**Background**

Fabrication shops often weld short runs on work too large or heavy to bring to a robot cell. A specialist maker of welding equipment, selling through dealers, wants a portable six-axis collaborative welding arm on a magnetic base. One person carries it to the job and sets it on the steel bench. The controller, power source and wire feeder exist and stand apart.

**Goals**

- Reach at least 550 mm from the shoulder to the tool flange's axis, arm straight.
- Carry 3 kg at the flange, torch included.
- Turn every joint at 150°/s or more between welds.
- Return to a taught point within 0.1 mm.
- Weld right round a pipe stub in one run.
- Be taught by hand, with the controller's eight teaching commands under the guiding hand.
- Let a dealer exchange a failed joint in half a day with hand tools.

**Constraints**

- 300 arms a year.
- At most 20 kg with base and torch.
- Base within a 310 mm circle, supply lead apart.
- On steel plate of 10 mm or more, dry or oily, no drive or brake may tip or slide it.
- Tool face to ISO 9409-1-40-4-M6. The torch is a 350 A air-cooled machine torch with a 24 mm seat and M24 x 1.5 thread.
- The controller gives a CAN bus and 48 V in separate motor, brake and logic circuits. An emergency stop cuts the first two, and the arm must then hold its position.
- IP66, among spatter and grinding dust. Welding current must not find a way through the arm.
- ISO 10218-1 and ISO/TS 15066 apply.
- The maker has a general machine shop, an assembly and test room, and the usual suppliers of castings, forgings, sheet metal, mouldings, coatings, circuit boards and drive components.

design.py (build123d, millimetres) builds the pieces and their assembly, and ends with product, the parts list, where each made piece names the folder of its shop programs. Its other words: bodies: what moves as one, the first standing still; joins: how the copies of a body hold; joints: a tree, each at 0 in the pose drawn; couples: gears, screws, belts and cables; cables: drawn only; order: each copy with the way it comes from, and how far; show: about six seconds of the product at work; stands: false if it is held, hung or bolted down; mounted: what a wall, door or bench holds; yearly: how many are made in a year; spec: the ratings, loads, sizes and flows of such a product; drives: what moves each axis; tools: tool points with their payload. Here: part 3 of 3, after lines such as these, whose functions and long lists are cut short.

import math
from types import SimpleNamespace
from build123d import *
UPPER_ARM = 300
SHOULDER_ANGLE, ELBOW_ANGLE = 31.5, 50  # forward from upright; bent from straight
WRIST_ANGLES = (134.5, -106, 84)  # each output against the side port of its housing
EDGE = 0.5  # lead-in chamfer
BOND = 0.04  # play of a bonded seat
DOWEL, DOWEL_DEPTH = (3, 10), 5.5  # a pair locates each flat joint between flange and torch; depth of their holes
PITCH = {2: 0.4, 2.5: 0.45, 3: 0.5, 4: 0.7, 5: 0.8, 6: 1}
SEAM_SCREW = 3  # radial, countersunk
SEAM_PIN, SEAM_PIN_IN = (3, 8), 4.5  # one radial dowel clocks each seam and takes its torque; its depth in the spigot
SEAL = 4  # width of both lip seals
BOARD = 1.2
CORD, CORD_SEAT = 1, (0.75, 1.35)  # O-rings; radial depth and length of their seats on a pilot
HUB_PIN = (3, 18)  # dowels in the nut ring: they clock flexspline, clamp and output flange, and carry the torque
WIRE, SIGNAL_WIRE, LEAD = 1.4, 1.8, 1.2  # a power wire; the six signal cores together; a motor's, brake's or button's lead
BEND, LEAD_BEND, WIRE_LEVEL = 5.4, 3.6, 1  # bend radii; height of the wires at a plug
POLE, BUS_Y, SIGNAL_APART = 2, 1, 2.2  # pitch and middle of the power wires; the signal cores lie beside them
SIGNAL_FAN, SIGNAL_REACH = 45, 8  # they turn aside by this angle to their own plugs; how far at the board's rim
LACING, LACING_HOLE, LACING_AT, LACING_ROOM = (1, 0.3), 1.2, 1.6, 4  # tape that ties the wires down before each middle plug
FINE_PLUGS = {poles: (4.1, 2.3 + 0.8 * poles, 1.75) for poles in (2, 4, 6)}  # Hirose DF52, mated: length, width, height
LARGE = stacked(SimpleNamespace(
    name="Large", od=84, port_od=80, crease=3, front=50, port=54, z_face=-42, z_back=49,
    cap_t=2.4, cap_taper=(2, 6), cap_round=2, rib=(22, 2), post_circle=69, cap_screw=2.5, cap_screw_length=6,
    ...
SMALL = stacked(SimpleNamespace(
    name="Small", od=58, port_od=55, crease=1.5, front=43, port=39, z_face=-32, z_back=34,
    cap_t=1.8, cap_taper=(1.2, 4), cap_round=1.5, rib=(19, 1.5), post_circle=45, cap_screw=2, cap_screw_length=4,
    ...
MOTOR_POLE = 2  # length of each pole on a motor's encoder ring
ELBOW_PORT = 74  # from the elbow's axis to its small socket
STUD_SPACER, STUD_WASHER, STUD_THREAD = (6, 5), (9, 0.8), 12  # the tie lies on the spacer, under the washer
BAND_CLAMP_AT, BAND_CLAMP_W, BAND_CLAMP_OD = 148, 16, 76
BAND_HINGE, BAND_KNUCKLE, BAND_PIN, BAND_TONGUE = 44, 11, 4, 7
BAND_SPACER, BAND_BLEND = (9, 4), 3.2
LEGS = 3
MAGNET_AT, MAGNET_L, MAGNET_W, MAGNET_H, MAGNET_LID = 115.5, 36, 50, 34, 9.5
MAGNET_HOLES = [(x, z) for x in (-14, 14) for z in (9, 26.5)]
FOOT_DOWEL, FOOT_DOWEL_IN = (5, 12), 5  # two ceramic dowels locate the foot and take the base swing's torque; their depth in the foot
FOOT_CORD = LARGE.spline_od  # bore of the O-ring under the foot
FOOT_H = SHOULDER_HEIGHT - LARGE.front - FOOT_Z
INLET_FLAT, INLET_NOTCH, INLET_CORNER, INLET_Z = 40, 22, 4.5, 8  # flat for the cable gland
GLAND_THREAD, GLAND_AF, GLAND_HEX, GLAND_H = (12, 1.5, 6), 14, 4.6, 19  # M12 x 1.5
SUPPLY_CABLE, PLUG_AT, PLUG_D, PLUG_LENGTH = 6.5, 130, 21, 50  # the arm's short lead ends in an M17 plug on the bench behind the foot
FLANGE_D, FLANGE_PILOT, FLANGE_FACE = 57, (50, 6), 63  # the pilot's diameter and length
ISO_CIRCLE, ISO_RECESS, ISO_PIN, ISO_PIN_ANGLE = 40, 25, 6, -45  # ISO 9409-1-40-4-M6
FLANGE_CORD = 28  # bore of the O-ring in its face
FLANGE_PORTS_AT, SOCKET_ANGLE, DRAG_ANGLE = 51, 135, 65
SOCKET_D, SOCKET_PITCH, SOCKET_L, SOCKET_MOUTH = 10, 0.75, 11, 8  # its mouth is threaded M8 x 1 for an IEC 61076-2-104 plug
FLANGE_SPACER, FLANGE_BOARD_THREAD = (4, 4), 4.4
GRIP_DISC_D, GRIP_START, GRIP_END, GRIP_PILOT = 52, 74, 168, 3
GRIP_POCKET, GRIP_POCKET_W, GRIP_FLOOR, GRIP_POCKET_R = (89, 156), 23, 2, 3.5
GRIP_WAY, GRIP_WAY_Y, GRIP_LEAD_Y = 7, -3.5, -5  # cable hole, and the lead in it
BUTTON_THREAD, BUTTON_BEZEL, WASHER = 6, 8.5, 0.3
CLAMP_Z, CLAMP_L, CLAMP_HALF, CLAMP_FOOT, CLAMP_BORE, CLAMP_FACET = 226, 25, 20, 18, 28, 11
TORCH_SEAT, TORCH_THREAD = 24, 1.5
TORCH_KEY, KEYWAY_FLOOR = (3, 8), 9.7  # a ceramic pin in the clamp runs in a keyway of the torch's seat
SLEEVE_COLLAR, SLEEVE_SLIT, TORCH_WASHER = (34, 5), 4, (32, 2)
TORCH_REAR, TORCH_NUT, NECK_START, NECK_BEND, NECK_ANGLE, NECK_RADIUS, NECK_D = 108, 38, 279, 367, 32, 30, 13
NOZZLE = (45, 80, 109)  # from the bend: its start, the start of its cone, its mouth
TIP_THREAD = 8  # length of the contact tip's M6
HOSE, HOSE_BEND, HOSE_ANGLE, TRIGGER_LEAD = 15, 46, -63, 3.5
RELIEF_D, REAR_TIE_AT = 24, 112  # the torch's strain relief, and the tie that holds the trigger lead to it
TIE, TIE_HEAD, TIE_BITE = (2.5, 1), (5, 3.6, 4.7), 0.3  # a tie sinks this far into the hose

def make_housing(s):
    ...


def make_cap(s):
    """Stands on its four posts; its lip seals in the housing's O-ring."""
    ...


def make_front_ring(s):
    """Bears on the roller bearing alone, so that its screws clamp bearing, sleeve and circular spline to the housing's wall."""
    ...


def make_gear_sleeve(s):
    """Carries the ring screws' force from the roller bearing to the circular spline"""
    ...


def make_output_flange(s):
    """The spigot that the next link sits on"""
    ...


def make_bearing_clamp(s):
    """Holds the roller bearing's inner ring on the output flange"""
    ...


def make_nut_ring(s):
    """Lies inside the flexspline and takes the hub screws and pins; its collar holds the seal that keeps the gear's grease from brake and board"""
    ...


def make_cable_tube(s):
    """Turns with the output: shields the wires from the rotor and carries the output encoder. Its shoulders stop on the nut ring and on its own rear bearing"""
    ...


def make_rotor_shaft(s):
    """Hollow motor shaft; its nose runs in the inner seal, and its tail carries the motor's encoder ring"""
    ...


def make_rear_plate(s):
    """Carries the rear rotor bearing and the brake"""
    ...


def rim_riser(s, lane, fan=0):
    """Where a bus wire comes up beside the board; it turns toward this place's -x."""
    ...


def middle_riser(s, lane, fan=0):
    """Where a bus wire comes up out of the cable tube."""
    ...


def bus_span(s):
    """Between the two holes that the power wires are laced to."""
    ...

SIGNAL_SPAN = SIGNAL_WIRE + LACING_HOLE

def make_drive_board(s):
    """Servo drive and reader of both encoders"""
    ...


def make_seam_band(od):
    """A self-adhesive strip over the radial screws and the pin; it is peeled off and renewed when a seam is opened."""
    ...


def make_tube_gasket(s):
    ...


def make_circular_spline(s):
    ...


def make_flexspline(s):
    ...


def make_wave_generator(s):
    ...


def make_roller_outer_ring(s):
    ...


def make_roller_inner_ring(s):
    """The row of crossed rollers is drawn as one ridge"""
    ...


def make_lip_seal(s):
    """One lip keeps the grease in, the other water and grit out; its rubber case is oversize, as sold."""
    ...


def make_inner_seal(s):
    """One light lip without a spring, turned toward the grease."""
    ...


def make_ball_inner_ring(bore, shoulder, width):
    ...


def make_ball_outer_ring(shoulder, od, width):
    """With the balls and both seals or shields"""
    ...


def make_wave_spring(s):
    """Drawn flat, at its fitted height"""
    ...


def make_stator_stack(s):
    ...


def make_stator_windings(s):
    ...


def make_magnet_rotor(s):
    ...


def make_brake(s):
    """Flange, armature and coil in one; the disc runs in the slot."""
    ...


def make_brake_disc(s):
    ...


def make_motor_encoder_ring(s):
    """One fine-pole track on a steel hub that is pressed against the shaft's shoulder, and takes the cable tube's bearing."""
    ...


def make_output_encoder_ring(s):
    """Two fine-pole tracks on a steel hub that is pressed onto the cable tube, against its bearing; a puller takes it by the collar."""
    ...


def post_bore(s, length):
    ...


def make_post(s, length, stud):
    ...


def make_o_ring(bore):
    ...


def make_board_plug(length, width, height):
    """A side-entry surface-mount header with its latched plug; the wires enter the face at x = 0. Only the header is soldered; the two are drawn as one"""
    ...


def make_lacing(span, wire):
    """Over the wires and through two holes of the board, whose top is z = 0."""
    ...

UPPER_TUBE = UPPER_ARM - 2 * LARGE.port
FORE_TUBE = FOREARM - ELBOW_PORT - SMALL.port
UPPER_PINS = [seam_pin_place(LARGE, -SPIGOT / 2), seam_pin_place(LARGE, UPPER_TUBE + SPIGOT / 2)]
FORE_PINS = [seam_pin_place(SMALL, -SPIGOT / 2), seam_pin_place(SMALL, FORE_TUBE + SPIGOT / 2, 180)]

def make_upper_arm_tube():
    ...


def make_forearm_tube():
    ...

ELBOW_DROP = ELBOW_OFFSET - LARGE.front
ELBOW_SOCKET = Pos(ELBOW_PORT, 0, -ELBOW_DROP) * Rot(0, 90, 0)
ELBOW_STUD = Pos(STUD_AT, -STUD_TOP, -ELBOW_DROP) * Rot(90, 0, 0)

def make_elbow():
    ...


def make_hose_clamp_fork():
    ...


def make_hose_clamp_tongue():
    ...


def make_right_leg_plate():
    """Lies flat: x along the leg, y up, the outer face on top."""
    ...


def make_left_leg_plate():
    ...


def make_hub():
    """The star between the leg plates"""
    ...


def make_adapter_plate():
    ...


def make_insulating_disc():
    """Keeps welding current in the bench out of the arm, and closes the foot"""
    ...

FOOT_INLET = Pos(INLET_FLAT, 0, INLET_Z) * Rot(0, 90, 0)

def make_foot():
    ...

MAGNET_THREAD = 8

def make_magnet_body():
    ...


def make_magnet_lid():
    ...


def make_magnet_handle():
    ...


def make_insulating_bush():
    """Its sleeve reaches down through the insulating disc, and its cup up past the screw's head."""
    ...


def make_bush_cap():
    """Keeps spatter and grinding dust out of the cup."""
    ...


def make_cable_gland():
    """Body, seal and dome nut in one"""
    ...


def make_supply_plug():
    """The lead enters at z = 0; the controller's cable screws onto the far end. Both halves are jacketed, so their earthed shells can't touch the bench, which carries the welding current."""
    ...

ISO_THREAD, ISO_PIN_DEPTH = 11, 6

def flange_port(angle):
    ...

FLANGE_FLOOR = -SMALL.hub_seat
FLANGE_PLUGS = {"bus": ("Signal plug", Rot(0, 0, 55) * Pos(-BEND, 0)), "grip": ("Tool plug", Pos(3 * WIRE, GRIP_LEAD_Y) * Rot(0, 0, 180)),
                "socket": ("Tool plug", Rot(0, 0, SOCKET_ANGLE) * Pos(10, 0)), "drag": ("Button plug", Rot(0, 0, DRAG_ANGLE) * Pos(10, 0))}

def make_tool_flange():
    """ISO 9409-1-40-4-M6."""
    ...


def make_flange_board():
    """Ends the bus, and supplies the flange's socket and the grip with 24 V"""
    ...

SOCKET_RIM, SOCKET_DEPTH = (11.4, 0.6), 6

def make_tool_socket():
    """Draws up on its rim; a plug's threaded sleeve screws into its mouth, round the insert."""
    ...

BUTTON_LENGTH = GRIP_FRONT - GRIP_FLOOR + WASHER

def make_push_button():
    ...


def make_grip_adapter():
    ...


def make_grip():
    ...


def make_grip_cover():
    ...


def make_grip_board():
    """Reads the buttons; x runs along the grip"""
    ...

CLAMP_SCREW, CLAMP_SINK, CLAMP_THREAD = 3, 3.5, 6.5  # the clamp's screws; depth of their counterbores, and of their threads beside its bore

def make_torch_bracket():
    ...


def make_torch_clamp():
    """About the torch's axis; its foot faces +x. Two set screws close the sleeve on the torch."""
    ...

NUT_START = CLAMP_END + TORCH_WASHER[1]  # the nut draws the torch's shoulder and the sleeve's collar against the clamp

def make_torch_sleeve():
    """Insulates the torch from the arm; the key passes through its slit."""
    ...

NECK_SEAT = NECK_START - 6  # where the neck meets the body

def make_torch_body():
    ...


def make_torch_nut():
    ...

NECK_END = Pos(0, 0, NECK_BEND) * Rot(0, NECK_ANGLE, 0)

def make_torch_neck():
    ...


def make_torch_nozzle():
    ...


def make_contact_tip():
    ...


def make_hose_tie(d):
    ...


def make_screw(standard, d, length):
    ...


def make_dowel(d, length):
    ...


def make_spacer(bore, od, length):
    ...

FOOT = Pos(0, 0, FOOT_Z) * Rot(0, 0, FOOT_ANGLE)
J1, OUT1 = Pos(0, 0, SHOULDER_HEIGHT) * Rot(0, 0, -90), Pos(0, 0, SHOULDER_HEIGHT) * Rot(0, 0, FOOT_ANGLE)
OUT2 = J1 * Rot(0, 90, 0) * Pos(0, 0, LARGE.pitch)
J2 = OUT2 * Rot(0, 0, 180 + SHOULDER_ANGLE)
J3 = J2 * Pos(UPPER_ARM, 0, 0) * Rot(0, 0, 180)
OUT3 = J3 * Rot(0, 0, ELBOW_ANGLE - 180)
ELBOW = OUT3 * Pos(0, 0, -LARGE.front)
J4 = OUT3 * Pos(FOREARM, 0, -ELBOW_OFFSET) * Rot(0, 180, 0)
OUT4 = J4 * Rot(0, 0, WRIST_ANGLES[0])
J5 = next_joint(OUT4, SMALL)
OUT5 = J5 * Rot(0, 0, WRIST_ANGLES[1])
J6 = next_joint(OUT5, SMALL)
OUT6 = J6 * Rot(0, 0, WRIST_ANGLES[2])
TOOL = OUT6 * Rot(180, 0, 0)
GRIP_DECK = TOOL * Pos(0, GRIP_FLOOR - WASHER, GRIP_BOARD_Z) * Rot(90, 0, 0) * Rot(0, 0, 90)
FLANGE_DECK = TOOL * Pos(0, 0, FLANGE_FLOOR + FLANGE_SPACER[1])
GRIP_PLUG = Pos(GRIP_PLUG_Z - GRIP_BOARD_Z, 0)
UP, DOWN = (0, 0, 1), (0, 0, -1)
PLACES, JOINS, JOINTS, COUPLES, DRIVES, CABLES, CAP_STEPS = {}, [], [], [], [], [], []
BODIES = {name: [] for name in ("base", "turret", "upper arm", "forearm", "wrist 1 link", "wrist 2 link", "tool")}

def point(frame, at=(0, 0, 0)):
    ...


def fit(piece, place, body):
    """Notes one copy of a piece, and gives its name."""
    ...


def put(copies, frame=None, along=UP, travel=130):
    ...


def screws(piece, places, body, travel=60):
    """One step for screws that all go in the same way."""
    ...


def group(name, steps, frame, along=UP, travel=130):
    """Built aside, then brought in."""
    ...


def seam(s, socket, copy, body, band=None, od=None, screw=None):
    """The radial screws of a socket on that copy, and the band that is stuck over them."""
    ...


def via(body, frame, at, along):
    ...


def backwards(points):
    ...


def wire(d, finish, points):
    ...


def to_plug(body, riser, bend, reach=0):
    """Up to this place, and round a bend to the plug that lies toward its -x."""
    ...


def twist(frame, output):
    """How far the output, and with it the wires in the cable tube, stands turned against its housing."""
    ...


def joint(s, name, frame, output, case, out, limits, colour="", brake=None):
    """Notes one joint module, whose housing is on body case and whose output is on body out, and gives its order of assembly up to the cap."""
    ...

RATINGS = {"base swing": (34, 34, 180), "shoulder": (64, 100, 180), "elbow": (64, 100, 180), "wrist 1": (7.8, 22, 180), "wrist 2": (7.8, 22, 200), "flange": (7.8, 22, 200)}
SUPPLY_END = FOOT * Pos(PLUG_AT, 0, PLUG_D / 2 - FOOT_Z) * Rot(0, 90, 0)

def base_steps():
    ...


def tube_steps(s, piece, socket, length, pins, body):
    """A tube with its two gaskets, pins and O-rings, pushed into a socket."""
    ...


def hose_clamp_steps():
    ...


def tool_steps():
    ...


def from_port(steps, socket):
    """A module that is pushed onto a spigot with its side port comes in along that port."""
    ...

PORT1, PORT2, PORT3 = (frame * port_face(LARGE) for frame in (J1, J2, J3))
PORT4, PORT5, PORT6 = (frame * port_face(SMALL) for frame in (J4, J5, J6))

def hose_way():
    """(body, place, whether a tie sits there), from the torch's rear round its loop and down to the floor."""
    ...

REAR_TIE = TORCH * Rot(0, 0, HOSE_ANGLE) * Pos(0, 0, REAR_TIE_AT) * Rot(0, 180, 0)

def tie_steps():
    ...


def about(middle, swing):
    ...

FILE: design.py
# Each range is the axis's own; the controller also keeps the links, the tool and the base from meeting.
# The three axes that turn twice round count from where their wires lie untwisted, so no axis twists its wires by more than one turn.
# Wrist 2 counts from where the tool points away from the forearm.
# At each seam the bus lead is fed through with its plugs on: they pass the cable tubes and the channels. It is then plugged in and laced down, and the caps go on last.
ORDER = [
    *base_steps(),
    *group("turret", [*joint(LARGE, "base swing", J1, OUT1, "turret", "base", about(twist(J1, OUT1), 360), brake="Base"),
                      *joint(LARGE, "shoulder", J2, OUT2, "upper arm", "turret", about(-SHOULDER_ANGLE, 135)), *seam(LARGE, PORT1, "Large housing-1", "turret")], J1),
    *seam(LARGE, FOOT * Pos(0, 0, FOOT_H), "Foot-1", "base", "Foot band", LARGE.od, "Foot seam screw"),
    *tube_steps(LARGE, "Upper arm tube", PORT2, UPPER_TUBE, UPPER_PINS, "upper arm"), *seam(LARGE, PORT2, "Large housing-2", "upper arm"),
    *from_port(joint(LARGE, "elbow", J3, OUT3, "upper arm", "forearm", about(-ELBOW_ANGLE, 150)), PORT3), *seam(LARGE, PORT3, "Large housing-3", "upper arm"),
    put(fit("Elbow", ELBOW, "forearm"), ELBOW, DOWN), *seam(LARGE, ELBOW, "Elbow-1", "forearm"),
    *tube_steps(SMALL, "Forearm tube", ELBOW * ELBOW_SOCKET, FORE_TUBE, FORE_PINS, "forearm"), *seam(SMALL, ELBOW * ELBOW_SOCKET, "Elbow-1", "forearm"),
    *from_port(joint(SMALL, "wrist 1", J4, OUT4, "forearm", "wrist 1 link", about(-twist(J4, OUT4), 360)), PORT4), *seam(SMALL, PORT4, "Small housing-1", "forearm"),
    *from_port(joint(SMALL, "wrist 2", J5, OUT5, "wrist 1 link", "wrist 2 link", about(-180 - WRIST_ANGLES[1], 147)), PORT5), *seam(SMALL, PORT5, "Small housing-2", "wrist 1 link"),
    *from_port(joint(SMALL, "flange", J6, OUT6, "wrist 2 link", "tool", about(-twist(J6, OUT6), 360), "Yellow"), PORT6), *seam(SMALL, PORT6, "Yellow housing-1", "wrist 2 link"),
    *CAP_STEPS, *tool_steps(), *tie_steps(), *hose_clamp_steps(),
    *[screws(piece, [ELBOW * ELBOW_STUD * Pos(0, 0, z)], "forearm") for piece, z in (("Stud spacer", 0), ("Stud washer", STUD_SPACER[1]), ("Stud screw", STUD_SPACER[1] + STUD_WASHER[1]))]]


# ================================================================ wiring
def port_way(s, body, frame, y, fan):
    """From the mouth of the side port, along the channel beside the motor, to the plug at the board's rim."""
    x = s.pocket_floor + SIGNAL_WIRE / 2 + 0.4
    return [via(body, frame, (x + BEND, y, 0), (-1, 0, 0)), via(body, frame, (x, y, BEND), UP), via(body, frame, (s.lead_r, y, s.z_ledge + 1), UP),
            *to_plug(body, frame * Pos(0, 0, s.z_wire) * rim_riser(s, y, fan), BEND, SIGNAL_REACH if fan else 0)]


def tube_way(s, case, out, frame, output, y, fan):
    """From the plug at the board's middle, under its lacing and down the cable tube. There the wires twist, and lie in waves that give them their slack."""
    turn, top, waves = twist(frame, output), s.z_wire - BEND, 4
    points, slant = backwards(to_plug(case, frame * Pos(0, 0, s.z_wire) * middle_riser(s, y, fan), BEND, s.middle_reach)), math.radians(turn) / (top - s.hub_seat)
    for k in range(1, waves):
        x = s.slack * (-1) ** k
        points.append(via(case if 2 * k < waves else out, frame * Rot(0, 0, turn * k / waves), (x, y, top + (s.hub_seat - top) * k / waves), (-slant * y, slant * x, -1)))
    return points + [via(out, output, (0, y, s.hub_seat), DOWN)]


def harness():
    """Four power wires up to the elbow and two from there on; the six signal cores are drawn as one"""
    power = [(WIRE, "red" if y < BUS_Y else "black", y, y if y in SMALL.bus_lanes else None, 0) for y in LARGE.bus_lanes]
    for k, (d, colour, y, v, fan) in enumerate([(SIGNAL_WIRE, "grey", LARGE.signal_lane, SMALL.signal_lane, SIGNAL_FAN), *power]):
        gland = [via("base", FOOT, (0, y, INLET_Z + BEND), DOWN), via("base", FOOT, (BEND, y, INLET_Z), (1, 0, 0)), via("base", FOOT, (INLET_FLAT - GLAND_THREAD[2], y / 2, INLET_Z + 0.7 * (-1) ** k), (1, 0, 0))]
        runs = [tube_way(LARGE, "turret", "base", J1, OUT1, y, fan) + gland,
                tube_way(LARGE, "upper arm", "turret", J2, OUT2, y, fan) + port_way(LARGE, "turret", J1, y, fan),
                [*backwards(port_way(LARGE, "upper arm", J2, y, fan)), via("upper arm", J2, (UPPER_ARM / 2, 0, y), (1, 0, 0)), *port_way(LARGE, "upper arm", J3, y, fan)]]
        if v is not None:
            elbow = via("forearm", ELBOW, (ELBOW_PORT - 24, v, -ELBOW_DROP), (1, 0, 0))
            runs += [[*tube_way(LARGE, "upper arm", "forearm", J3, OUT3, y, fan), elbow, *port_way(SMALL, "forearm", J4, v, fan)],
                     tube_way(SMALL, "forearm", "wrist 1 link", J4, OUT4, v, fan) + port_way(SMALL, "wrist 1 link", J5, v, fan),
                     tube_way(SMALL, "wrist 1 link", "wrist 2 link", J5, OUT5, v, fan) + port_way(SMALL, "wrist 2 link", J6, v, fan)]
        for points in runs:
            wire(d, colour + " plastic", points)

def tool_leads():
    """Only the signal cores go on to the flange; from its board run the leads to socket, drag button and grip."""
    face = {name: FLANGE_DECK * Pos(0, 0, BOARD + WIRE_LEVEL) * place for name, (_, place) in FLANGE_PLUGS.items()}
    wire(SIGNAL_WIRE, "grey plastic", tube_way(SMALL, "wrist 2 link", "tool", J6, OUT6, SMALL.signal_lane, SIGNAL_FAN)[:-1] + [via("tool", TOOL, (0, 0, FLANGE_FLOOR - 3), UP), *to_plug("tool", face["bus"] * Pos(BEND, 0), BEND)])
    for name, angle, depth in (("socket", SOCKET_ANGLE, SOCKET_L), ("drag", DRAG_ANGLE, BUTTON_LENGTH)):
        wire(LEAD, "white plastic", [via("tool", face[name], (0, 0, 0), (1, 0, 0)), via("tool", TOOL * flange_port(angle), (-EDGE, 0, -depth), UP)])
    plug, loop = GRIP_DECK * Pos(0, 0, BOARD + WIRE_LEVEL) * GRIP_PLUG, 4.5
    wire(WIRE, "grey plastic", [*backwards(to_plug("tool", face["grip"] * Pos(3 * WIRE, 0) * Rot(180, 0, 0), 3 * WIRE)), via("tool", TOOL, (0, GRIP_LEAD_Y, GRIP_POCKET[0]), UP),
                                via("tool", plug, (0, 2 * loop - 1, loop), (1, 0, 0)), via("tool", plug, (loop + 1, loop - EDGE, loop / 2), (0, -2, -1)), via("tool", plug, (0, 0, 0), (-1, 0, 0))])


def outer_leads():
    """The arm's supply lead; the torch hose and the trigger lead, which run on to the wire feeder"""
    wire(SUPPLY_CABLE, "black rubber", [via("base", FOOT * FOOT_INLET, (0, 0, z), UP) for z in (-GLAND_THREAD[2], GLAND_H)] + [via("base", SUPPLY_END, (0, 0, 0), UP)])
    wire(HOSE, "black rubber", [via(body, place, (0, 0, 0), UP) for body, place, _ in hose_way()])
    handle, beside = RELIEF_D / 2 + TRIGGER_LEAD / 2, (HOSE + TRIGGER_LEAD) / 2
    wire(TRIGGER_LEAD, "grey plastic", [via("tool", REAR_TIE, (0, handle + 1, -48), (0, 0.5, 1)), via("tool", REAR_TIE, (0, handle + 3, -24), (0, -0.1, 1)), via("tool", REAR_TIE, (0, handle, 0), UP),
                                        *[via(body, place, (0, beside, 0), UP) for body, place, _ in hose_way()[1:]]])


harness()
tool_leads()
outer_leads()

# ================================================================ standard screws: standard, thread, length
# Black screws are class 12.9 (countersunk 10.9), bright ones A2-70. All are set with medium threadlocker. Where a hole leads inside (ring, cap, cover
# and stud screws, the tubes' seam screws, buttons and sockets) it seals thread and head; the grip's faces take flange sealant
SCREWS = {
    "Foot seam screw": ("ISO10642", SEAM_SCREW, 12), "Flange board screw": ("ISO4762", 2, 8),
    "Leg screw": ("ISO4762", 4, 12), "Magnet screw": ("ISO4762", 3, 10), "Foot screw": ("ISO4762", 5, 12),
    "Hose clamp screw": ("ISO4762", 5, 20), "Flange screw": ("ISO7380", 6, 20), "Bracket screw": ("ISO4762", 4, 16), "Sleeve screw": ("ISO4026", 5, CLAMP_HALF - CLAMP_BORE // 2),
    "Torch clamp screw": ("ISO4762", CLAMP_SCREW, 16), "Stud screw": ("ISO4762", 4, 12), "Cover screw": ("ISO10642", 2.5, 8), "Board screw": ("ISO4762", 2, 6)}
for s in (LARGE, SMALL):
    SCREWS.update({f"{s.name} ring screw": ("ISO4762", s.ring_screw, s.ring_screw_length), f"{s.name} hub screw": ("ISO4762", s.hub_screw, s.hub_screw_length),
                   f"{s.name} brake screw": ("ISO4762", s.brake_screw, s.brake_screw_length), f"{s.name} cap screw": ("ISO10642", s.cap_screw, s.cap_screw_length),
                   f"{s.name} seam screw": ("ISO10642", SEAM_SCREW, s.seam_screw_length)})
BRIGHT_SCREWS = ("Large cap screw", "Small cap screw", "Hose clamp screw", "Flange screw", "Sleeve screw", "Bracket screw", "Torch clamp screw", "Cover screw", "Stud screw")


def copies(piece, shape=None):
    shape = shape or make_screw(*SCREWS[piece])
    return [place * shape for place in PLACES[piece]]


if __name__ == "__main__":
    small_housing, small_cap = make_housing(SMALL), make_cap(SMALL)
    assembly = Compound(children=[
        *copies("Hub", make_hub()),  # Hub
        *copies("Right leg plate", make_right_leg_plate()),  # Right leg plate
        *copies("Left leg plate", make_left_leg_plate()),  # Left leg plate
        *copies("Adapter plate", make_adapter_plate()),  # Adapter plate
        *copies("Insulating disc", make_insulating_disc()),  # Insulating disc
        *copies("Foot", make_foot()),  # Foot
        *copies("Magnet body", make_magnet_body()),  # Magnet body
        *copies("Magnet lid", make_magnet_lid()),  # Magnet lid
        *copies("Magnet handle", make_magnet_handle()),  # Magnet handle
        *copies("Insulating bush", make_insulating_bush()),  # Insulating bush
        *copies("Bush cap", make_bush_cap()),  # Bush cap
        *copies("Cable gland", make_cable_gland()),  # Cable gland
        *copies("Supply plug", make_supply_plug()),  # Supply plug
        *copies("Foot O-ring", make_o_ring(FOOT_CORD)),  # Foot O-ring
        *copies("Foot band", make_seam_band(LARGE.od)),  # Foot band
        *copies("Large housing", make_housing(LARGE)),  # Large housing
        *copies("Large cap", make_cap(LARGE)),  # Large cap
        *copies("Large front ring", make_front_ring(LARGE)),  # Large front ring
        *copies("Large gear sleeve", make_gear_sleeve(LARGE)),  # Large gear sleeve
        *copies("Large output flange", make_output_flange(LARGE)),  # Large output flange
        *copies("Large bearing clamp", make_bearing_clamp(LARGE)),  # Large bearing clamp
        *copies("Large nut ring", make_nut_ring(LARGE)),  # Large nut ring
        *copies("Large cable tube", make_cable_tube(LARGE)),  # Large cable tube
        *copies("Large rotor shaft", make_rotor_shaft(LARGE)),  # Large rotor shaft
        *copies("Large rear plate", make_rear_plate(LARGE)),  # Large rear plate
        *copies("Large drive board", make_drive_board(LARGE)),  # Large drive board
        *copies("Large circular spline", make_circular_spline(LARGE)),  # Large circular spline
        *copies("Large flexspline", make_flexspline(LARGE)),  # Large flexspline
        *copies("Large wave generator", make_wave_generator(LARGE)),  # Large wave generator
        *copies("Large roller outer ring", make_roller_outer_ring(LARGE)),  # Large roller outer ring
        *copies("Large roller inner ring", make_roller_inner_ring(LARGE)),  # Large roller inner ring
        *copies("Large lip seal", make_lip_seal(LARGE)),  # Large lip seal
        *copies("Large inner seal", make_inner_seal(LARGE)),  # Large inner seal
        *copies("Large ball inner ring", make_ball_inner_ring(LARGE.ball_d, LARGE.ball_inner, LARGE.ball_w)),  # Large ball inner ring
        *copies("Large ball outer ring", make_ball_outer_ring(LARGE.ball_inner, LARGE.ball_od, LARGE.ball_w)),  # Large ball outer ring
        *copies("Large tube bearing inner ring", make_ball_inner_ring(LARGE.tube_od, LARGE.guide_inner, LARGE.guide_w)),  # Large tube bearing inner ring
        *copies("Large tube bearing outer ring", make_ball_outer_ring(LARGE.guide_inner, LARGE.guide_od, LARGE.guide_w)),  # Large tube bearing outer ring
        *copies("Large wave spring", make_wave_spring(LARGE)),  # Large wave spring
        *copies("Large magnet rotor", make_magnet_rotor(LARGE)),  # Large magnet rotor
        *copies("Large brake", make_brake(LARGE)),  # Large brake
        *copies("Large brake disc", make_brake_disc(LARGE)),  # Large brake disc
        *copies("Base brake", make_brake(LARGE)),  # Base brake
        *copies("Base brake disc", make_brake_disc(LARGE)),  # Base brake disc
        *copies("Large motor encoder ring", make_motor_encoder_ring(LARGE)),  # Large motor encoder ring
        *copies("Large output encoder ring", make_output_encoder_ring(LARGE)),  # Large output encoder ring
        *copies("Large stator", make_stator_stack(LARGE)),  # Large stator
        *copies("Large windings", make_stator_windings(LARGE)),  # Large windings
        *copies("Large board post", make_post(LARGE, LARGE.board_post, LARGE.board_stud)),  # Large board post
        *copies("Large cap post", make_post(LARGE, LARGE.cap_post, LARGE.cap_stud)),  # Large cap post
        *copies("Large front O-ring", make_o_ring(LARGE.spline_od)),  # Large front O-ring
        *copies("Large cap O-ring", make_o_ring(LARGE.rear_bore)),  # Large cap O-ring
        *copies("Large seam O-ring", make_o_ring(LARGE.spigot - 2 * CORD)),  # Large seam O-ring
        *copies("Large bus plug", make_board_plug(*LARGE.bus_plug)),  # Large bus plug
        *copies("Large motor plug", make_board_plug(*LARGE.motor_plug)),  # Large motor plug
        *copies("Large lacing", make_lacing(bus_span(LARGE), WIRE)),  # Large lacing
        *copies("Large band", make_seam_band(LARGE.port_od)),  # Large band
        *copies("Large gasket", make_tube_gasket(LARGE)),  # Large gasket
        *copies("Large ring screw"),  # Large ring screw
        *copies("Large hub screw"),  # Large hub screw
        *copies("Large brake screw"),  # Large brake screw
        *copies("Large cap screw"),  # Large cap screw
        *copies("Large seam screw"),  # Large seam screw
        *copies("Small housing", small_housing),  # Small housing
        *copies("Small cap", small_cap),  # Small cap
        *copies("Small front ring", make_front_ring(SMALL)),  # Small front ring
        *copies("Small gear sleeve", make_gear_sleeve(SMALL)),  # Small gear sleeve
        *copies("Small output flange", make_output_flange(SMALL)),  # Small output flange
        *copies("Small bearing clamp", make_bearing_clamp(SMALL)),  # Small bearing clamp
        *copies("Small nut ring", make_nut_ring(SMALL)),  # Small nut ring
        *copies("Small cable tube", make_cable_tube(SMALL)),  # Small cable tube
        *copies("Small rotor shaft", make_rotor_shaft(SMALL)),  # Small rotor shaft
        *copies("Small rear plate", make_rear_plate(SMALL)),  # Small rear plate
        *copies("Small drive board", make_drive_board(SMALL)),  # Small drive board
        *copies("Small circular spline", make_circular_spline(SMALL)),  # Small circular spline
        *copies("Small flexspline", make_flexspline(SMALL)),  # Small flexspline
        *copies("Small wave generator", make_wave_generator(SMALL)),  # Small wave generator
        *copies("Small roller outer ring", make_roller_outer_ring(SMALL)),  # Small roller outer ring
        *copies("Small roller inner ring", make_roller_inner_ring(SMALL)),  # Small roller inner ring
        *copies("Small lip seal", make_lip_seal(SMALL)),  # Small lip seal
        *copies("Small inner seal", make_inner_seal(SMALL)),  # Small inner seal
        *copies("Small ball inner ring", make_ball_inner_ring(SMALL.ball_d, SMALL.ball_inner, SMALL.ball_w)),  # Small ball inner ring
        *copies("Small ball outer ring", make_ball_outer_ring(SMALL.ball_inner, SMALL.ball_od, SMALL.ball_w)),  # Small ball outer ring
        *copies("Small tube bearing inner ring", make_ball_inner_ring(SMALL.tube_od, SMALL.guide_inner, SMALL.guide_w)),  # Small tube bearing inner ring
        *copies("Small tube bearing outer ring", make_ball_outer_ring(SMALL.guide_inner, SMALL.guide_od, SMALL.guide_w)),  # Small tube bearing outer ring
        *copies("Small wave spring", make_wave_spring(SMALL)),  # Small wave spring
        *copies("Small magnet rotor", make_magnet_rotor(SMALL)),  # Small magnet rotor
        *copies("Small brake", make_brake(SMALL)),  # Small brake
        *copies("Small brake disc", make_brake_disc(SMALL)),  # Small brake disc
        *copies("Small motor encoder ring", make_motor_encoder_ring(SMALL)),  # Small motor encoder ring
        *copies("Small output encoder ring", make_output_encoder_ring(SMALL)),  # Small output encoder ring
        *copies("Small stator", make_stator_stack(SMALL)),  # Small stator
        *copies("Small windings", make_stator_windings(SMALL)),  # Small windings
        *copies("Small board post", make_post(SMALL, SMALL.board_post, SMALL.board_stud)),  # Small board post
        *copies("Small cap post", make_post(SMALL, SMALL.cap_post, SMALL.cap_stud)),  # Small cap post
        *copies("Small front O-ring", make_o_ring(SMALL.spline_od)),  # Small front O-ring
        *copies("Small cap O-ring", make_o_ring(SMALL.rear_bore)),  # Small cap O-ring
        *copies("Small seam O-ring", make_o_ring(SMALL.spigot - 2 * CORD)),  # Small seam O-ring
        *copies("Small bus plug", make_board_plug(*SMALL.bus_plug)),  # Small bus plug
        *copies("Small motor plug", make_board_plug(*SMALL.motor_plug)),  # Small motor plug
        *copies("Small lacing", make_lacing(bus_span(SMALL), WIRE)),  # Small lacing
        *copies("Small band", make_seam_band(SMALL.port_od)),  # Small band
        *copies("Small gasket", make_tube_gasket(SMALL)),  # Small gasket
        *copies("Small ring screw"),  # Small ring screw
        *copies("Small hub screw"),  # Small hub screw
        *copies("Small brake screw"),  # Small brake screw
        *copies("Small cap screw"),  # Small cap screw
        *copies("Small seam screw"),  # Small seam screw
        *copies("Yellow housing", small_housing),  # Yellow housing
        *copies("Yellow cap", small_cap),  # Yellow cap
        *copies("Signal plug", make_board_plug(*FINE_PLUGS[6])),  # Signal plug
        *copies("Tool plug", make_board_plug(*FINE_PLUGS[4])),  # Tool plug
        *copies("Brake plug", make_board_plug(*FINE_PLUGS[2])),  # Brake plug
        *copies("Button plug", make_board_plug(*FINE_PLUGS[2])),  # Button plug
        *copies("Signal lacing", make_lacing(SIGNAL_SPAN, SIGNAL_WIRE)),  # Signal lacing
        *copies("Upper arm tube", make_upper_arm_tube()),  # Upper arm tube
        *copies("Elbow", make_elbow()),  # Elbow
        *copies("Forearm tube", make_forearm_tube()),  # Forearm tube
        *copies("Hose clamp fork", make_hose_clamp_fork()),  # Hose clamp fork
        *copies("Hose clamp tongue", make_hose_clamp_tongue()),  # Hose clamp tongue
        *copies("Tool flange", make_tool_flange()),  # Tool flange
        *copies("Flange O-ring", make_o_ring(FLANGE_CORD)),  # Flange O-ring
        *copies("Flange board", make_flange_board()),  # Flange board
        *copies("Tool socket", make_tool_socket()),  # Tool socket
        *copies("Push button", make_push_button()),  # Push button
        *copies("Grip adapter", make_grip_adapter()),  # Grip adapter
        *copies("Grip", make_grip()),  # Grip
        *copies("Grip cover", make_grip_cover()),  # Grip cover
        *copies("Grip board", make_grip_board()),  # Grip board
        *copies("Torch bracket", make_torch_bracket()),  # Torch bracket
        *copies("Torch clamp", make_torch_clamp()),  # Torch clamp
        *copies("Torch sleeve", make_torch_sleeve()),  # Torch sleeve
        *copies("Torch body", make_torch_body()),  # Torch body
        *copies("Torch nut", make_torch_nut()),  # Torch nut
        *copies("Torch neck", make_torch_neck()),  # Torch neck
        *copies("Contact tip", make_contact_tip()),  # Contact tip
        *copies("Torch nozzle", make_torch_nozzle()),  # Torch nozzle
        *copies("Torch tie", make_hose_tie(RELIEF_D)),  # Torch tie
        *copies("Hose tie", make_hose_tie(HOSE - 2 * TIE_BITE)),  # Hose tie
        *copies("Hub pin", make_dowel(*HUB_PIN)),  # Hub pin
        *copies("Seam pin", make_dowel(*SEAM_PIN)),  # Seam pin
        *copies("Dowel", make_dowel(*DOWEL)),  # Dowel
        *copies("Foot dowel", make_dowel(*FOOT_DOWEL)),  # Foot dowel
        *copies("Torch key", make_dowel(*TORCH_KEY)),  # Torch key
        *copies("Hinge pin", make_dowel(BAND_PIN, BAND_CLAMP_W)),  # Hinge pin
        *copies("Flange pin", make_dowel(ISO_PIN, 2 * ISO_PIN_DEPTH)),  # Flange pin
        *copies("Clamp spacer", make_spacer(5.3, *BAND_SPACER)),  # Clamp spacer
        *copies("Stud spacer", make_spacer(4.3, *STUD_SPACER)),  # Stud spacer
        *copies("Cable bush", make_spacer(GRIP_WAY - 1, GRIP_WAY - BOND, GRIP_POCKET[0] - GRIP_START)),  # Cable bush
        *copies("Board washer", make_spacer(2.2, 5, WASHER)),  # Board washer
        *copies("Stud washer", make_spacer(4.3, *STUD_WASHER)),  # Stud washer
        *copies("Torch washer", make_spacer(TORCH_SEAT + 0.2, *TORCH_WASHER)),  # Torch washer
        *copies("Board spacer", make_spacer(2.2, *FLANGE_SPACER)),  # Board spacer
        *copies("Flange board screw"),  # Flange board screw
        *copies("Foot seam screw"),  # Foot seam screw
        *copies("Leg screw"),  # Leg screw
        *copies("Magnet screw"),  # Magnet screw
        *copies("Foot screw"),  # Foot screw
        *copies("Hose clamp screw"),  # Hose clamp screw
        *copies("Flange screw"),  # Flange screw
        *copies("Bracket screw"),  # Bracket screw
        *copies("Torch clamp screw"),  # Torch clamp screw
        *copies("Sleeve screw"),  # Sleeve screw
        *copies("Stud screw"),  # Stud screw
        *copies("Cover screw"),  # Cover screw
        *copies("Board screw"),  # Board screw
    ])

# ================================================================ product
SILVER, YELLOW, STEEL = "aluminium", "#dcaa08 paint", "blackened steel"
ALLOY, HARD_ALLOY = "aluminium 6061-T6", "aluminium 7075-T6"
CASTING = "aluminium A356"
LAMINATE = "bakelite"
TORCH_UNIT = "MIG/MAG machine torch 350 A, air-cooled, 30 degree neck, wire 1.0 to 1.2"
# On 10 mm plate the three magnets hold 173 N m against tipping, and against twisting 76 on a dry bench and 55 on an oiled one. The base swing's drive gives 34 at most, and so does its brake in a hard stop.
# The manual allows level benches only: on a wall the arm's weight could turn the base swing against its brake, which holds 24.
MAGNET_UNIT = "switchable permanent magnet 36 x 50, 1000 N, with T-handle detented at on and off"


def made(piece, material, finish, folder=None, **words):
    return {piece: {"folder": (folder or piece).lower().replace(" ", "_"), "material": material, "finish": finish, **words}}


def bought(piece, name, material, finish, grams, **words):
    return {piece: {"bought": name, "material": material, "finish": finish, "grams": grams, **words}}


def thread(male, d, pitch, start, end):
    return {"male": male, "d": d, "pitch": pitch, "from": list(start), "to": list(end)}


def brake_pieces(name, s, torque, watts, grams):
    unit = f"slim spring-applied brake {torque} N m, 48 V {watts} W, hollow, {s.brake_od} x {s.brake_w}"
    return {**bought(f"{name} brake", unit, "mild steel S235", "zinc steel", grams[0]), **bought(f"{name} brake disc", unit, "steel hub with linings", "black linings", grams[1])}


def board_plug(piece, kind, poles, amps, finish, grams):
    return bought(piece, f"keyed surface-mount header with latched plug, {kind}, {poles} poles, {amps} A each", "PA6", finish, grams)


def module_pieces(s, gear, motor, grams):
    n, d = s.name, s.cap_screw
    guide, magnetic = f"thin ball bearing {s.tube_od} x {s.guide_od} x {s.guide_w}, shielded", ("magnetic rubber on steel", "black magnetic rim on steel")
    gear += f", drilled to order on circles of {s.ring_circle} and {s.hub_circle}"
    rollers = f"crossed roller bearing {s.roller_d} x {s.roller_od} x {s.roller_w}, split outer ring"
    post = lambda piece, length, stud: bought(f"{n} {piece}", f"male-female hexagon standoff M{d} x {length} + {stud}, {s.post_af} across flats, brass", "brass", "brass", round(0.007 * s.post_af ** 2 * length, 1),
                                              threads=[thread(True, d, PITCH[d], (0, 0, 0), (0, 0, -stud)), thread(False, d, PITCH[d], (0, 0, length), (0, 0, length - post_bore(s, length)))])
    return {
        **made(f"{n} housing", CASTING, SILVER), **made(f"{n} cap", ALLOY, SILVER), **made(f"{n} front ring", ALLOY, SILVER), **made(f"{n} gear sleeve", HARD_ALLOY, SILVER),
        **made(f"{n} output flange", "alloy steel 42CrMo4", "nickel"), **made(f"{n} bearing clamp", "steel C45", STEEL), **made(f"{n} nut ring", "alloy steel 42CrMo4", STEEL),
        **made(f"{n} cable tube", "stainless steel 304", "stainless steel"), **made(f"{n} rotor shaft", "alloy steel 42CrMo4", STEEL), **made(f"{n} rear plate", ALLOY, SILVER),
        **made(f"{n} drive board", "FR4", "green"), **made(f"{n} band", "stainless spring steel 301", "stainless steel", flexible=True), **made(f"{n} gasket", "foam", "#2a1512 rubber"),
        **bought(f"{n} circular spline", gear, "cast iron", "grey steel", grams[0]), **bought(f"{n} flexspline", gear, "alloy steel", "bright steel", grams[1]),
        **bought(f"{n} wave generator", gear, "bearing steel", "bright steel", grams[2]),
        **bought(f"{n} roller outer ring", rollers, "bearing steel", "ground steel", grams[3]), **bought(f"{n} roller inner ring", rollers, "bearing steel", "ground steel", grams[4]),
        **bought(f"{n} stator", motor, "laminated silicon steel", "steel", grams[5]), **bought(f"{n} windings", motor, "copper, potted", "copper", grams[6]),
        **bought(f"{n} magnet rotor", motor, "steel ring with neodymium magnets", "nickel", grams[7]),
        **bought(f"{n} motor encoder ring", f"magnetic encoder ring {s.motor_ring}, one track of {s.motor_poles} poles {MOTOR_POLE} long, for an AS5304, on a hub turned to order", *magnetic, grams[8]),
        **bought(f"{n} output encoder ring", f"magnetic nonius ring {s.output_ring}, tracks of 32 and 31 pole pairs, absolute, for an {s.nonius_chip}, on a hub turned to order", *magnetic, grams[9]),
        **bought(f"{n} lip seal", f"rotary shaft seal {s.seal_d} x {s.seal_od} x {SEAL}, type SD, double lip, nbr", "rubber", "black rubber", grams[10]),
        **bought(f"{n} inner seal", f"rotary shaft seal {s.nose_d} x {s.nose_seal_od} x {SEAL}, type G, one lip without a spring, nbr", "rubber", "black rubber", grams[11]),
        **bought(f"{n} tube bearing inner ring", guide, "bearing steel", "ground steel", grams[12]), **bought(f"{n} tube bearing outer ring", guide, "bearing steel", "ground steel", grams[13]),
        **bought(f"{n} wave spring", f"wave spring washer for bearing {s.ball}, free height 1.6", "spring steel", STEEL, 1, flexible=True),
        f"{n} ball inner ring": {"bought": f"BEARING {s.ball}"}, f"{n} ball outer ring": {"bought": f"BEARING {s.ball}"},  # sealed on both sides, 2RS
        f"{n} front O-ring": {"bought": f"ORING {s.spline_od}x{CORD}"}, f"{n} cap O-ring": {"bought": f"ORING {s.rear_bore}x{CORD}"},
        f"{n} seam O-ring": {"bought": f"ORING {s.spigot - 2 * CORD}x{CORD}"},
        **post("board post", s.board_post, s.board_stud), **post("cap post", s.cap_post, s.cap_stud),
        **bought(f"{n} lacing", LACING_TAPE, "PA6", "white plastic", 0.01, flexible=True)}


LACING_TAPE, CERAMIC = f"braided lacing tape {LACING[0]} x {LACING[1]}", ("zirconia ceramic", "white plastic")
PIECES = {
    **module_pieces(LARGE, "strain wave reducer, high-torque cup set 20 with hollow wave generator, 120 to 1, average torque to 64 N m, peak 113", "frameless torque motor 60 x 16, bore 33, 48 V, 0.8 N m at 8 A, 3600 rpm, peak 2.2 N m",
                    (130, 56, 70, 71, 49, 143, 52, 69, 28, 9, 5, 3, 1.2, 2)),
    **module_pieces(SMALL, "strain wave reducer, cup set 14 with hollow wave generator, 100 to 1, 7.8 N m, peak 28", "frameless torque motor 40 x 10, bore 17, 48 V, 0.125 N m at 1.35 A, peak 0.35 N m",
                    (45, 18, 27, 29, 21, 49, 21, 23, 15, 6, 3, 2, 0.6, 1.1)),
    **brake_pieces("Base", LARGE, 0.2, 6, (150, 18)), **brake_pieces("Large", LARGE, 0.6, 6, (150, 18)), **brake_pieces("Small", SMALL, 0.2, 4, (50, 7)),
    **board_plug("Large bus plug", "Pico-Lock 2.0", 4, 5.5, "black plastic", 0.5), **board_plug("Large motor plug", "Pico-Lock 2.0", 6, 5, "black plastic", 0.7),
    **board_plug("Small bus plug", "Pico-Lock 2.0", 2, 6.5, "black plastic", 0.3), **board_plug("Small motor plug", "Pico-Lock 1.5", 3, 3.5, "black plastic", 0.25),
    **board_plug("Signal plug", "DF52", 6, 1.5, "white plastic", 0.1), **board_plug("Tool plug", "DF52", 4, 1.5, "white plastic", 0.08),
    **board_plug("Brake plug", "DF52", 2, 1.5, "white plastic", 0.05), **board_plug("Button plug", "DF52", 2, 1.5, "white plastic", 0.05),
    **bought("Signal lacing", LACING_TAPE, "PA6", "white plastic", 0.01, flexible=True),
    **made("Yellow housing", CASTING, YELLOW, "Small housing"), **made("Yellow cap", ALLOY, YELLOW),
    **made("Foot band", "stainless spring steel 301", YELLOW, flexible=True), **made("Foot", ALLOY, YELLOW),
    **made("Upper arm tube", ALLOY, YELLOW), **made("Forearm tube", ALLOY, YELLOW), **made("Elbow", CASTING, SILVER),
    **made("Hose clamp fork", ALLOY, SILVER), **made("Hose clamp tongue", ALLOY, SILVER),
    **made("Hub", ALLOY, SILVER), **made("Right leg plate", ALLOY, SILVER), **made("Left leg plate", ALLOY, SILVER), **made("Adapter plate", ALLOY, SILVER),
    **made("Insulating disc", LAMINATE, "#b9b98a plastic"),
    "Foot O-ring": {"bought": f"ORING {FOOT_CORD}x{CORD}"}, "Flange O-ring": {"bought": f"ORING {FLANGE_CORD}x{CORD}"},
    **bought("Hub pin", f"hardened dowel pin ISO 8734 {HUB_PIN[0]} m6 x {HUB_PIN[1]}", "bearing steel", "ground steel", 1),
    **bought("Foot dowel", f"ceramic dowel pin {FOOT_DOWEL[0]} x {FOOT_DOWEL[1]}", *CERAMIC, 1.4), **bought("Torch key", f"ceramic dowel pin {TORCH_KEY[0]} x {TORCH_KEY[1]}", *CERAMIC, 0.3),
    **made("Tool flange", HARD_ALLOY, "nickel"), **made("Flange board", "FR4", "green"), **made("Grip adapter", ALLOY, SILVER), **made("Grip", ALLOY, SILVER), **made("Grip cover", ALLOY, SILVER), **made("Grip board", "FR4", "green"),
    **made("Torch bracket", ALLOY, SILVER), **made("Torch clamp", ALLOY, SILVER), **made("Torch sleeve", LAMINATE, "#dcdcd0 plastic"),
    **bought("Magnet body", MAGNET_UNIT, "mild steel S235", "grey steel", 460,
             threads=[thread(False, 3, PITCH[3], (x, side * MAGNET_W / 2, z), (x, side * (MAGNET_W / 2 - MAGNET_THREAD), z)) for side in (-1, 1) for x, z in MAGNET_HOLES]),
    **bought("Magnet lid", MAGNET_UNIT, "zinc", YELLOW, 90), **bought("Magnet handle", MAGNET_UNIT, "PA6 on a steel spindle", "black plastic", 25),
    **bought("Insulating bush", "glass-epoxy cup bush M5", LAMINATE, "black plastic", 0.6), **bought("Bush cap", "cover plug for a cup bush M5", "HDPE", "black plastic", 0.06),
    **bought("Cable gland", "nickel-plated EMC cable gland M12x1.5, for cable 3 to 6.5 mm, IP68", "brass", "nickel", 15, threads=[thread(True, *GLAND_THREAD[:2], (0, 0, 0), (0, 0, -GLAND_THREAD[2]))]),
    **bought("Supply plug", "circular cable plug M17, 9 pins: 3 and earth of 14 A, 5 of 3.6 A, IP67, shell and coupling in an insulating jacket", "TPU on a zinc shell", "black plastic", 55),
    **bought("Tool socket", "circular connector M8 A, 4 sockets, flush, in a body M10 x 0.75, 30 V, 3 A", "brass", "black plastic", 4,
             threads=[thread(True, SOCKET_D, SOCKET_PITCH, (0, 0, 0), (0, 0, -SOCKET_L)), thread(False, SOCKET_MOUTH, 1, (0, 0, SOCKET_RIM[1]), (0, 0, -SOCKET_DEPTH))]),
    **bought("Push button", "sealed stainless push button M6 x 0.5, momentary, 24 V 0.1 A", "stainless steel 304", "stainless steel", 2, threads=[thread(True, BUTTON_THREAD, 0.5, (0, 0, 0), (0, 0, -BUTTON_LENGTH))]),
    **bought("Torch body", TORCH_UNIT, "PA6-GF30 on a copper core", "black plastic", 330, threads=[thread(True, TORCH_SEAT, TORCH_THREAD, (0, 0, NUT_START), (0, 0, NECK_SEAT))]),
    **bought("Torch nut", TORCH_UNIT, "PA6-GF30", "black plastic", 30,
             threads=[thread(False, TORCH_SEAT, TORCH_THREAD, (0, 0, NUT_START), (0, 0, NECK_SEAT)), thread(False, NECK_D, 1, (0, 0, NECK_SEAT), (0, 0, NECK_START + 7))]),
    **bought("Torch neck", TORCH_UNIT, "copper, plated", "chrome", 150,
             threads=[thread(True, NECK_D, 1, (0, 0, NECK_SEAT), (0, 0, NECK_START + 7)), thread(False, 6, 1, *(point(NECK_END, (0, 0, NOZZLE[0] + 20 - z)) for z in (0, TIP_THREAD + 2)))]),
    **bought("Contact tip", TORCH_UNIT, "copper", "copper", 15, threads=[thread(True, 6, 1, (0, 0, NOZZLE[0] + 20), (0, 0, NOZZLE[0] + 20 - TIP_THREAD))]),
    **bought("Torch nozzle", TORCH_UNIT, "copper, plated", "nickel", 55),
    **bought("Clamp spacer", "spacer sleeve 5.3 x 9 x 4, steel", "mild steel S235", STEEL, 1.3), **bought("Stud spacer", "spacer sleeve 4.3 x 6 x 5, steel", "mild steel S235", STEEL, 0.5),
    **bought("Board spacer", "spacer sleeve 2.2 x 4 x 4, brass", "brass", "brass", 0.3), **bought("Torch washer", "glass-epoxy washer 24.2 x 32 x 2", LAMINATE, "#dcdcd0 plastic", 1.3),
    **bought("Hose tie", "cable tie 2.5 x 100, nylon, 80 N", "PA6", "white plastic", 0.3, flexible=True), **bought("Torch tie", "cable tie 2.5 x 160, nylon, 80 N", "PA6", "white plastic", 0.4, flexible=True),

    **bought("Cable bush", "PVC cable bush 6 x 7 x 15", "PVC", "white plastic", 0.2),
    "Hinge pin": {"bought": f"ISO2338 {BAND_PIN}x{BAND_CLAMP_W}"}, "Flange pin": {"bought": f"ISO2338 {ISO_PIN}x{2 * ISO_PIN_DEPTH}"}, "Board washer": {"bought": "NYLON M2"},
    "Seam pin": {"bought": f"ISO2338 {SEAM_PIN[0]}x{SEAM_PIN[1]}"}, "Dowel": {"bought": f"ISO2338 {DOWEL[0]}x{DOWEL[1]}"}, "Stud washer": {"bought": "ISO7089 M4", "finish": "stainless steel"},
    **{piece: {"bought": f"{standard} M{d}x{length}", "finish": "stainless steel" if piece in BRIGHT_SCREWS else STEEL} for piece, (standard, d, length) in SCREWS.items()}}

OVER_STUB = (-24, -30.4, 26.3, 33, 16)


def move(seconds, *angles, **how):
    return {"move": dict(zip(RATINGS, angles)), "seconds": seconds, **how}


product = {
    "name": "Portable six-axis collaborative welding arm on a magnetic base",
    "yearly": 300,
    "pieces": PIECES,
    "bodies": BODIES,
    "joins": JOINS,
    "joints": JOINTS,
    "couples": COUPLES,
    "drives": DRIVES,
    "tools": [{"on": "Tool flange-1", "at": point(TOOL, (0, 0, FLANGE_FACE)), "payload_kg": 3}],  # rated at the flange; further out it falls, to 2.5 kg in all with the load at the torch clamp
    # Supply: the controller's case has one 48 V supply, with the braking resistor that keeps it under 54 V. It feeds three rails through the M17 plug; the lead's braid earths the foot at its gland.
    #   Motor rail, through the stop contactors and a slow 10 A fuse: 7.5 A steady, 14 A for a moment. It feeds the bridges and nothing else, by the red (+) and black (0 V) wires of 0.5 mm2 PTFE,
    #     two of each up to the elbow and one from there to the last wrist. Each wrist board passes the rail straight on, and feeds its own bridge through a 5 A fuse; the three together are limited to 4.5 A.
    #   Brake rail, through other poles of the same contactors and a 1.25 A fuse: 0.7 A for the brake coils and, stepped down to 12 V on each board, the gate drivers. Nothing leads into it from the motor rail.
    #   Logic rail, always on, through a 1.25 A fuse: 0.4 A. Each drive board steps it down to 5 V for the encoders, and that to 3.3 V; the flange board steps it down to 24 V 0.3 A for its socket and the grip.
    #   The grey lead has six cores: logic rail, 0 V, brake rail, the CAN pair, and the drag button's line. The CAN bus ends in 120 ohms in the case and on the flange board, and every node has a crystal.
    #   All run from board to board, in at one pair of plugs and out at the other; like plugs on a board are wired pin for pin, so swapped leads do no harm. In each cable tube the waves give 3 to 7 % of slack, and a full turn takes 2 to 4 %.
    # Motors: a three-phase bridge on the joint's own drive board, by the yellow, green and blue leads to the motor plug (large 8 A, peak 12.2, two leads a phase; small 1.35 A, peak 3.8).
    # Brakes: a low-side switch with its diode on the same board, by the white two-core lead to the brake plug (48 V; large 0.13 A, small 0.09 A). Without current they close.
    # Encoders: two chips under each drive board, with no cable. An iC-MU (large joints: iC-MU150) reads the output's nonius ring, absolute within a turn; an AS5304 counts the motor ring's poles, and at start-up the drive finds
    #   the rotor's angle against the closed brake. The poles are 1.3 to 2 long, so their field has died away at the other ring's chip, 4 or more off. Each drive stores the turn that its axis is in,
    #   and its last angle, and goes on counting through a stop. At start-up it takes the turn nearest that angle, which is right if the axis was pushed by less than half a turn while off; the base swing gives way to about 54 N at the flange.
    # Buttons: the eight on the grip stand on the grip board, which plugs into the flange board; so do the drag button and the M8 socket (24 V, 0 V, CAN). The grip comes off at the ISO face with its one plug.
    # Stop: the emergency stop on the pendant opens both contactors. With the brake rail the gate drivers go dead and the brakes close, whatever the turning motors feed back into their own rail.
    #   To free someone, a hold-to-run key on the case gives back the brake rail alone, and the pendant releases one brake at a time.
    # Welding current, gas and wire come through the torch's own hose, with its trigger lead; the torch sleeve and the foot's disc keep that current out of the arm.
    "cables": CABLES,
    "order": ORDER,
    "show": [
        move(0.6, 10.5, 8.8, -11.6, 0.2, -6.1, -9),
        move(0.5, 3.6, 2.1, -0.4, 2.6, -2.2, -3.1, steady=True), move(0.5, -3.8, -2.3, 6.4, 3.3, 2.3, 3.1, steady=True), move(0.5, -11.5, -4.9, 10.1, 3.2, 7.1, 9.3, steady=True),
        move(1.4, *OVER_STUB, -180), move(1.9, *OVER_STUB, 180, steady=True),
        move(1.4, 0, 0, 0, 0, 0, 0)],
    "stands": False,
    "mounted": [f"Magnet body-{k + 1}" for k in range(LEGS)],
    "spec": {"grams": 17500, "volts": 48, "ip": 66, "mates": [["Tool flange-1", f"PCD {ISO_CIRCLE}"]]},
}
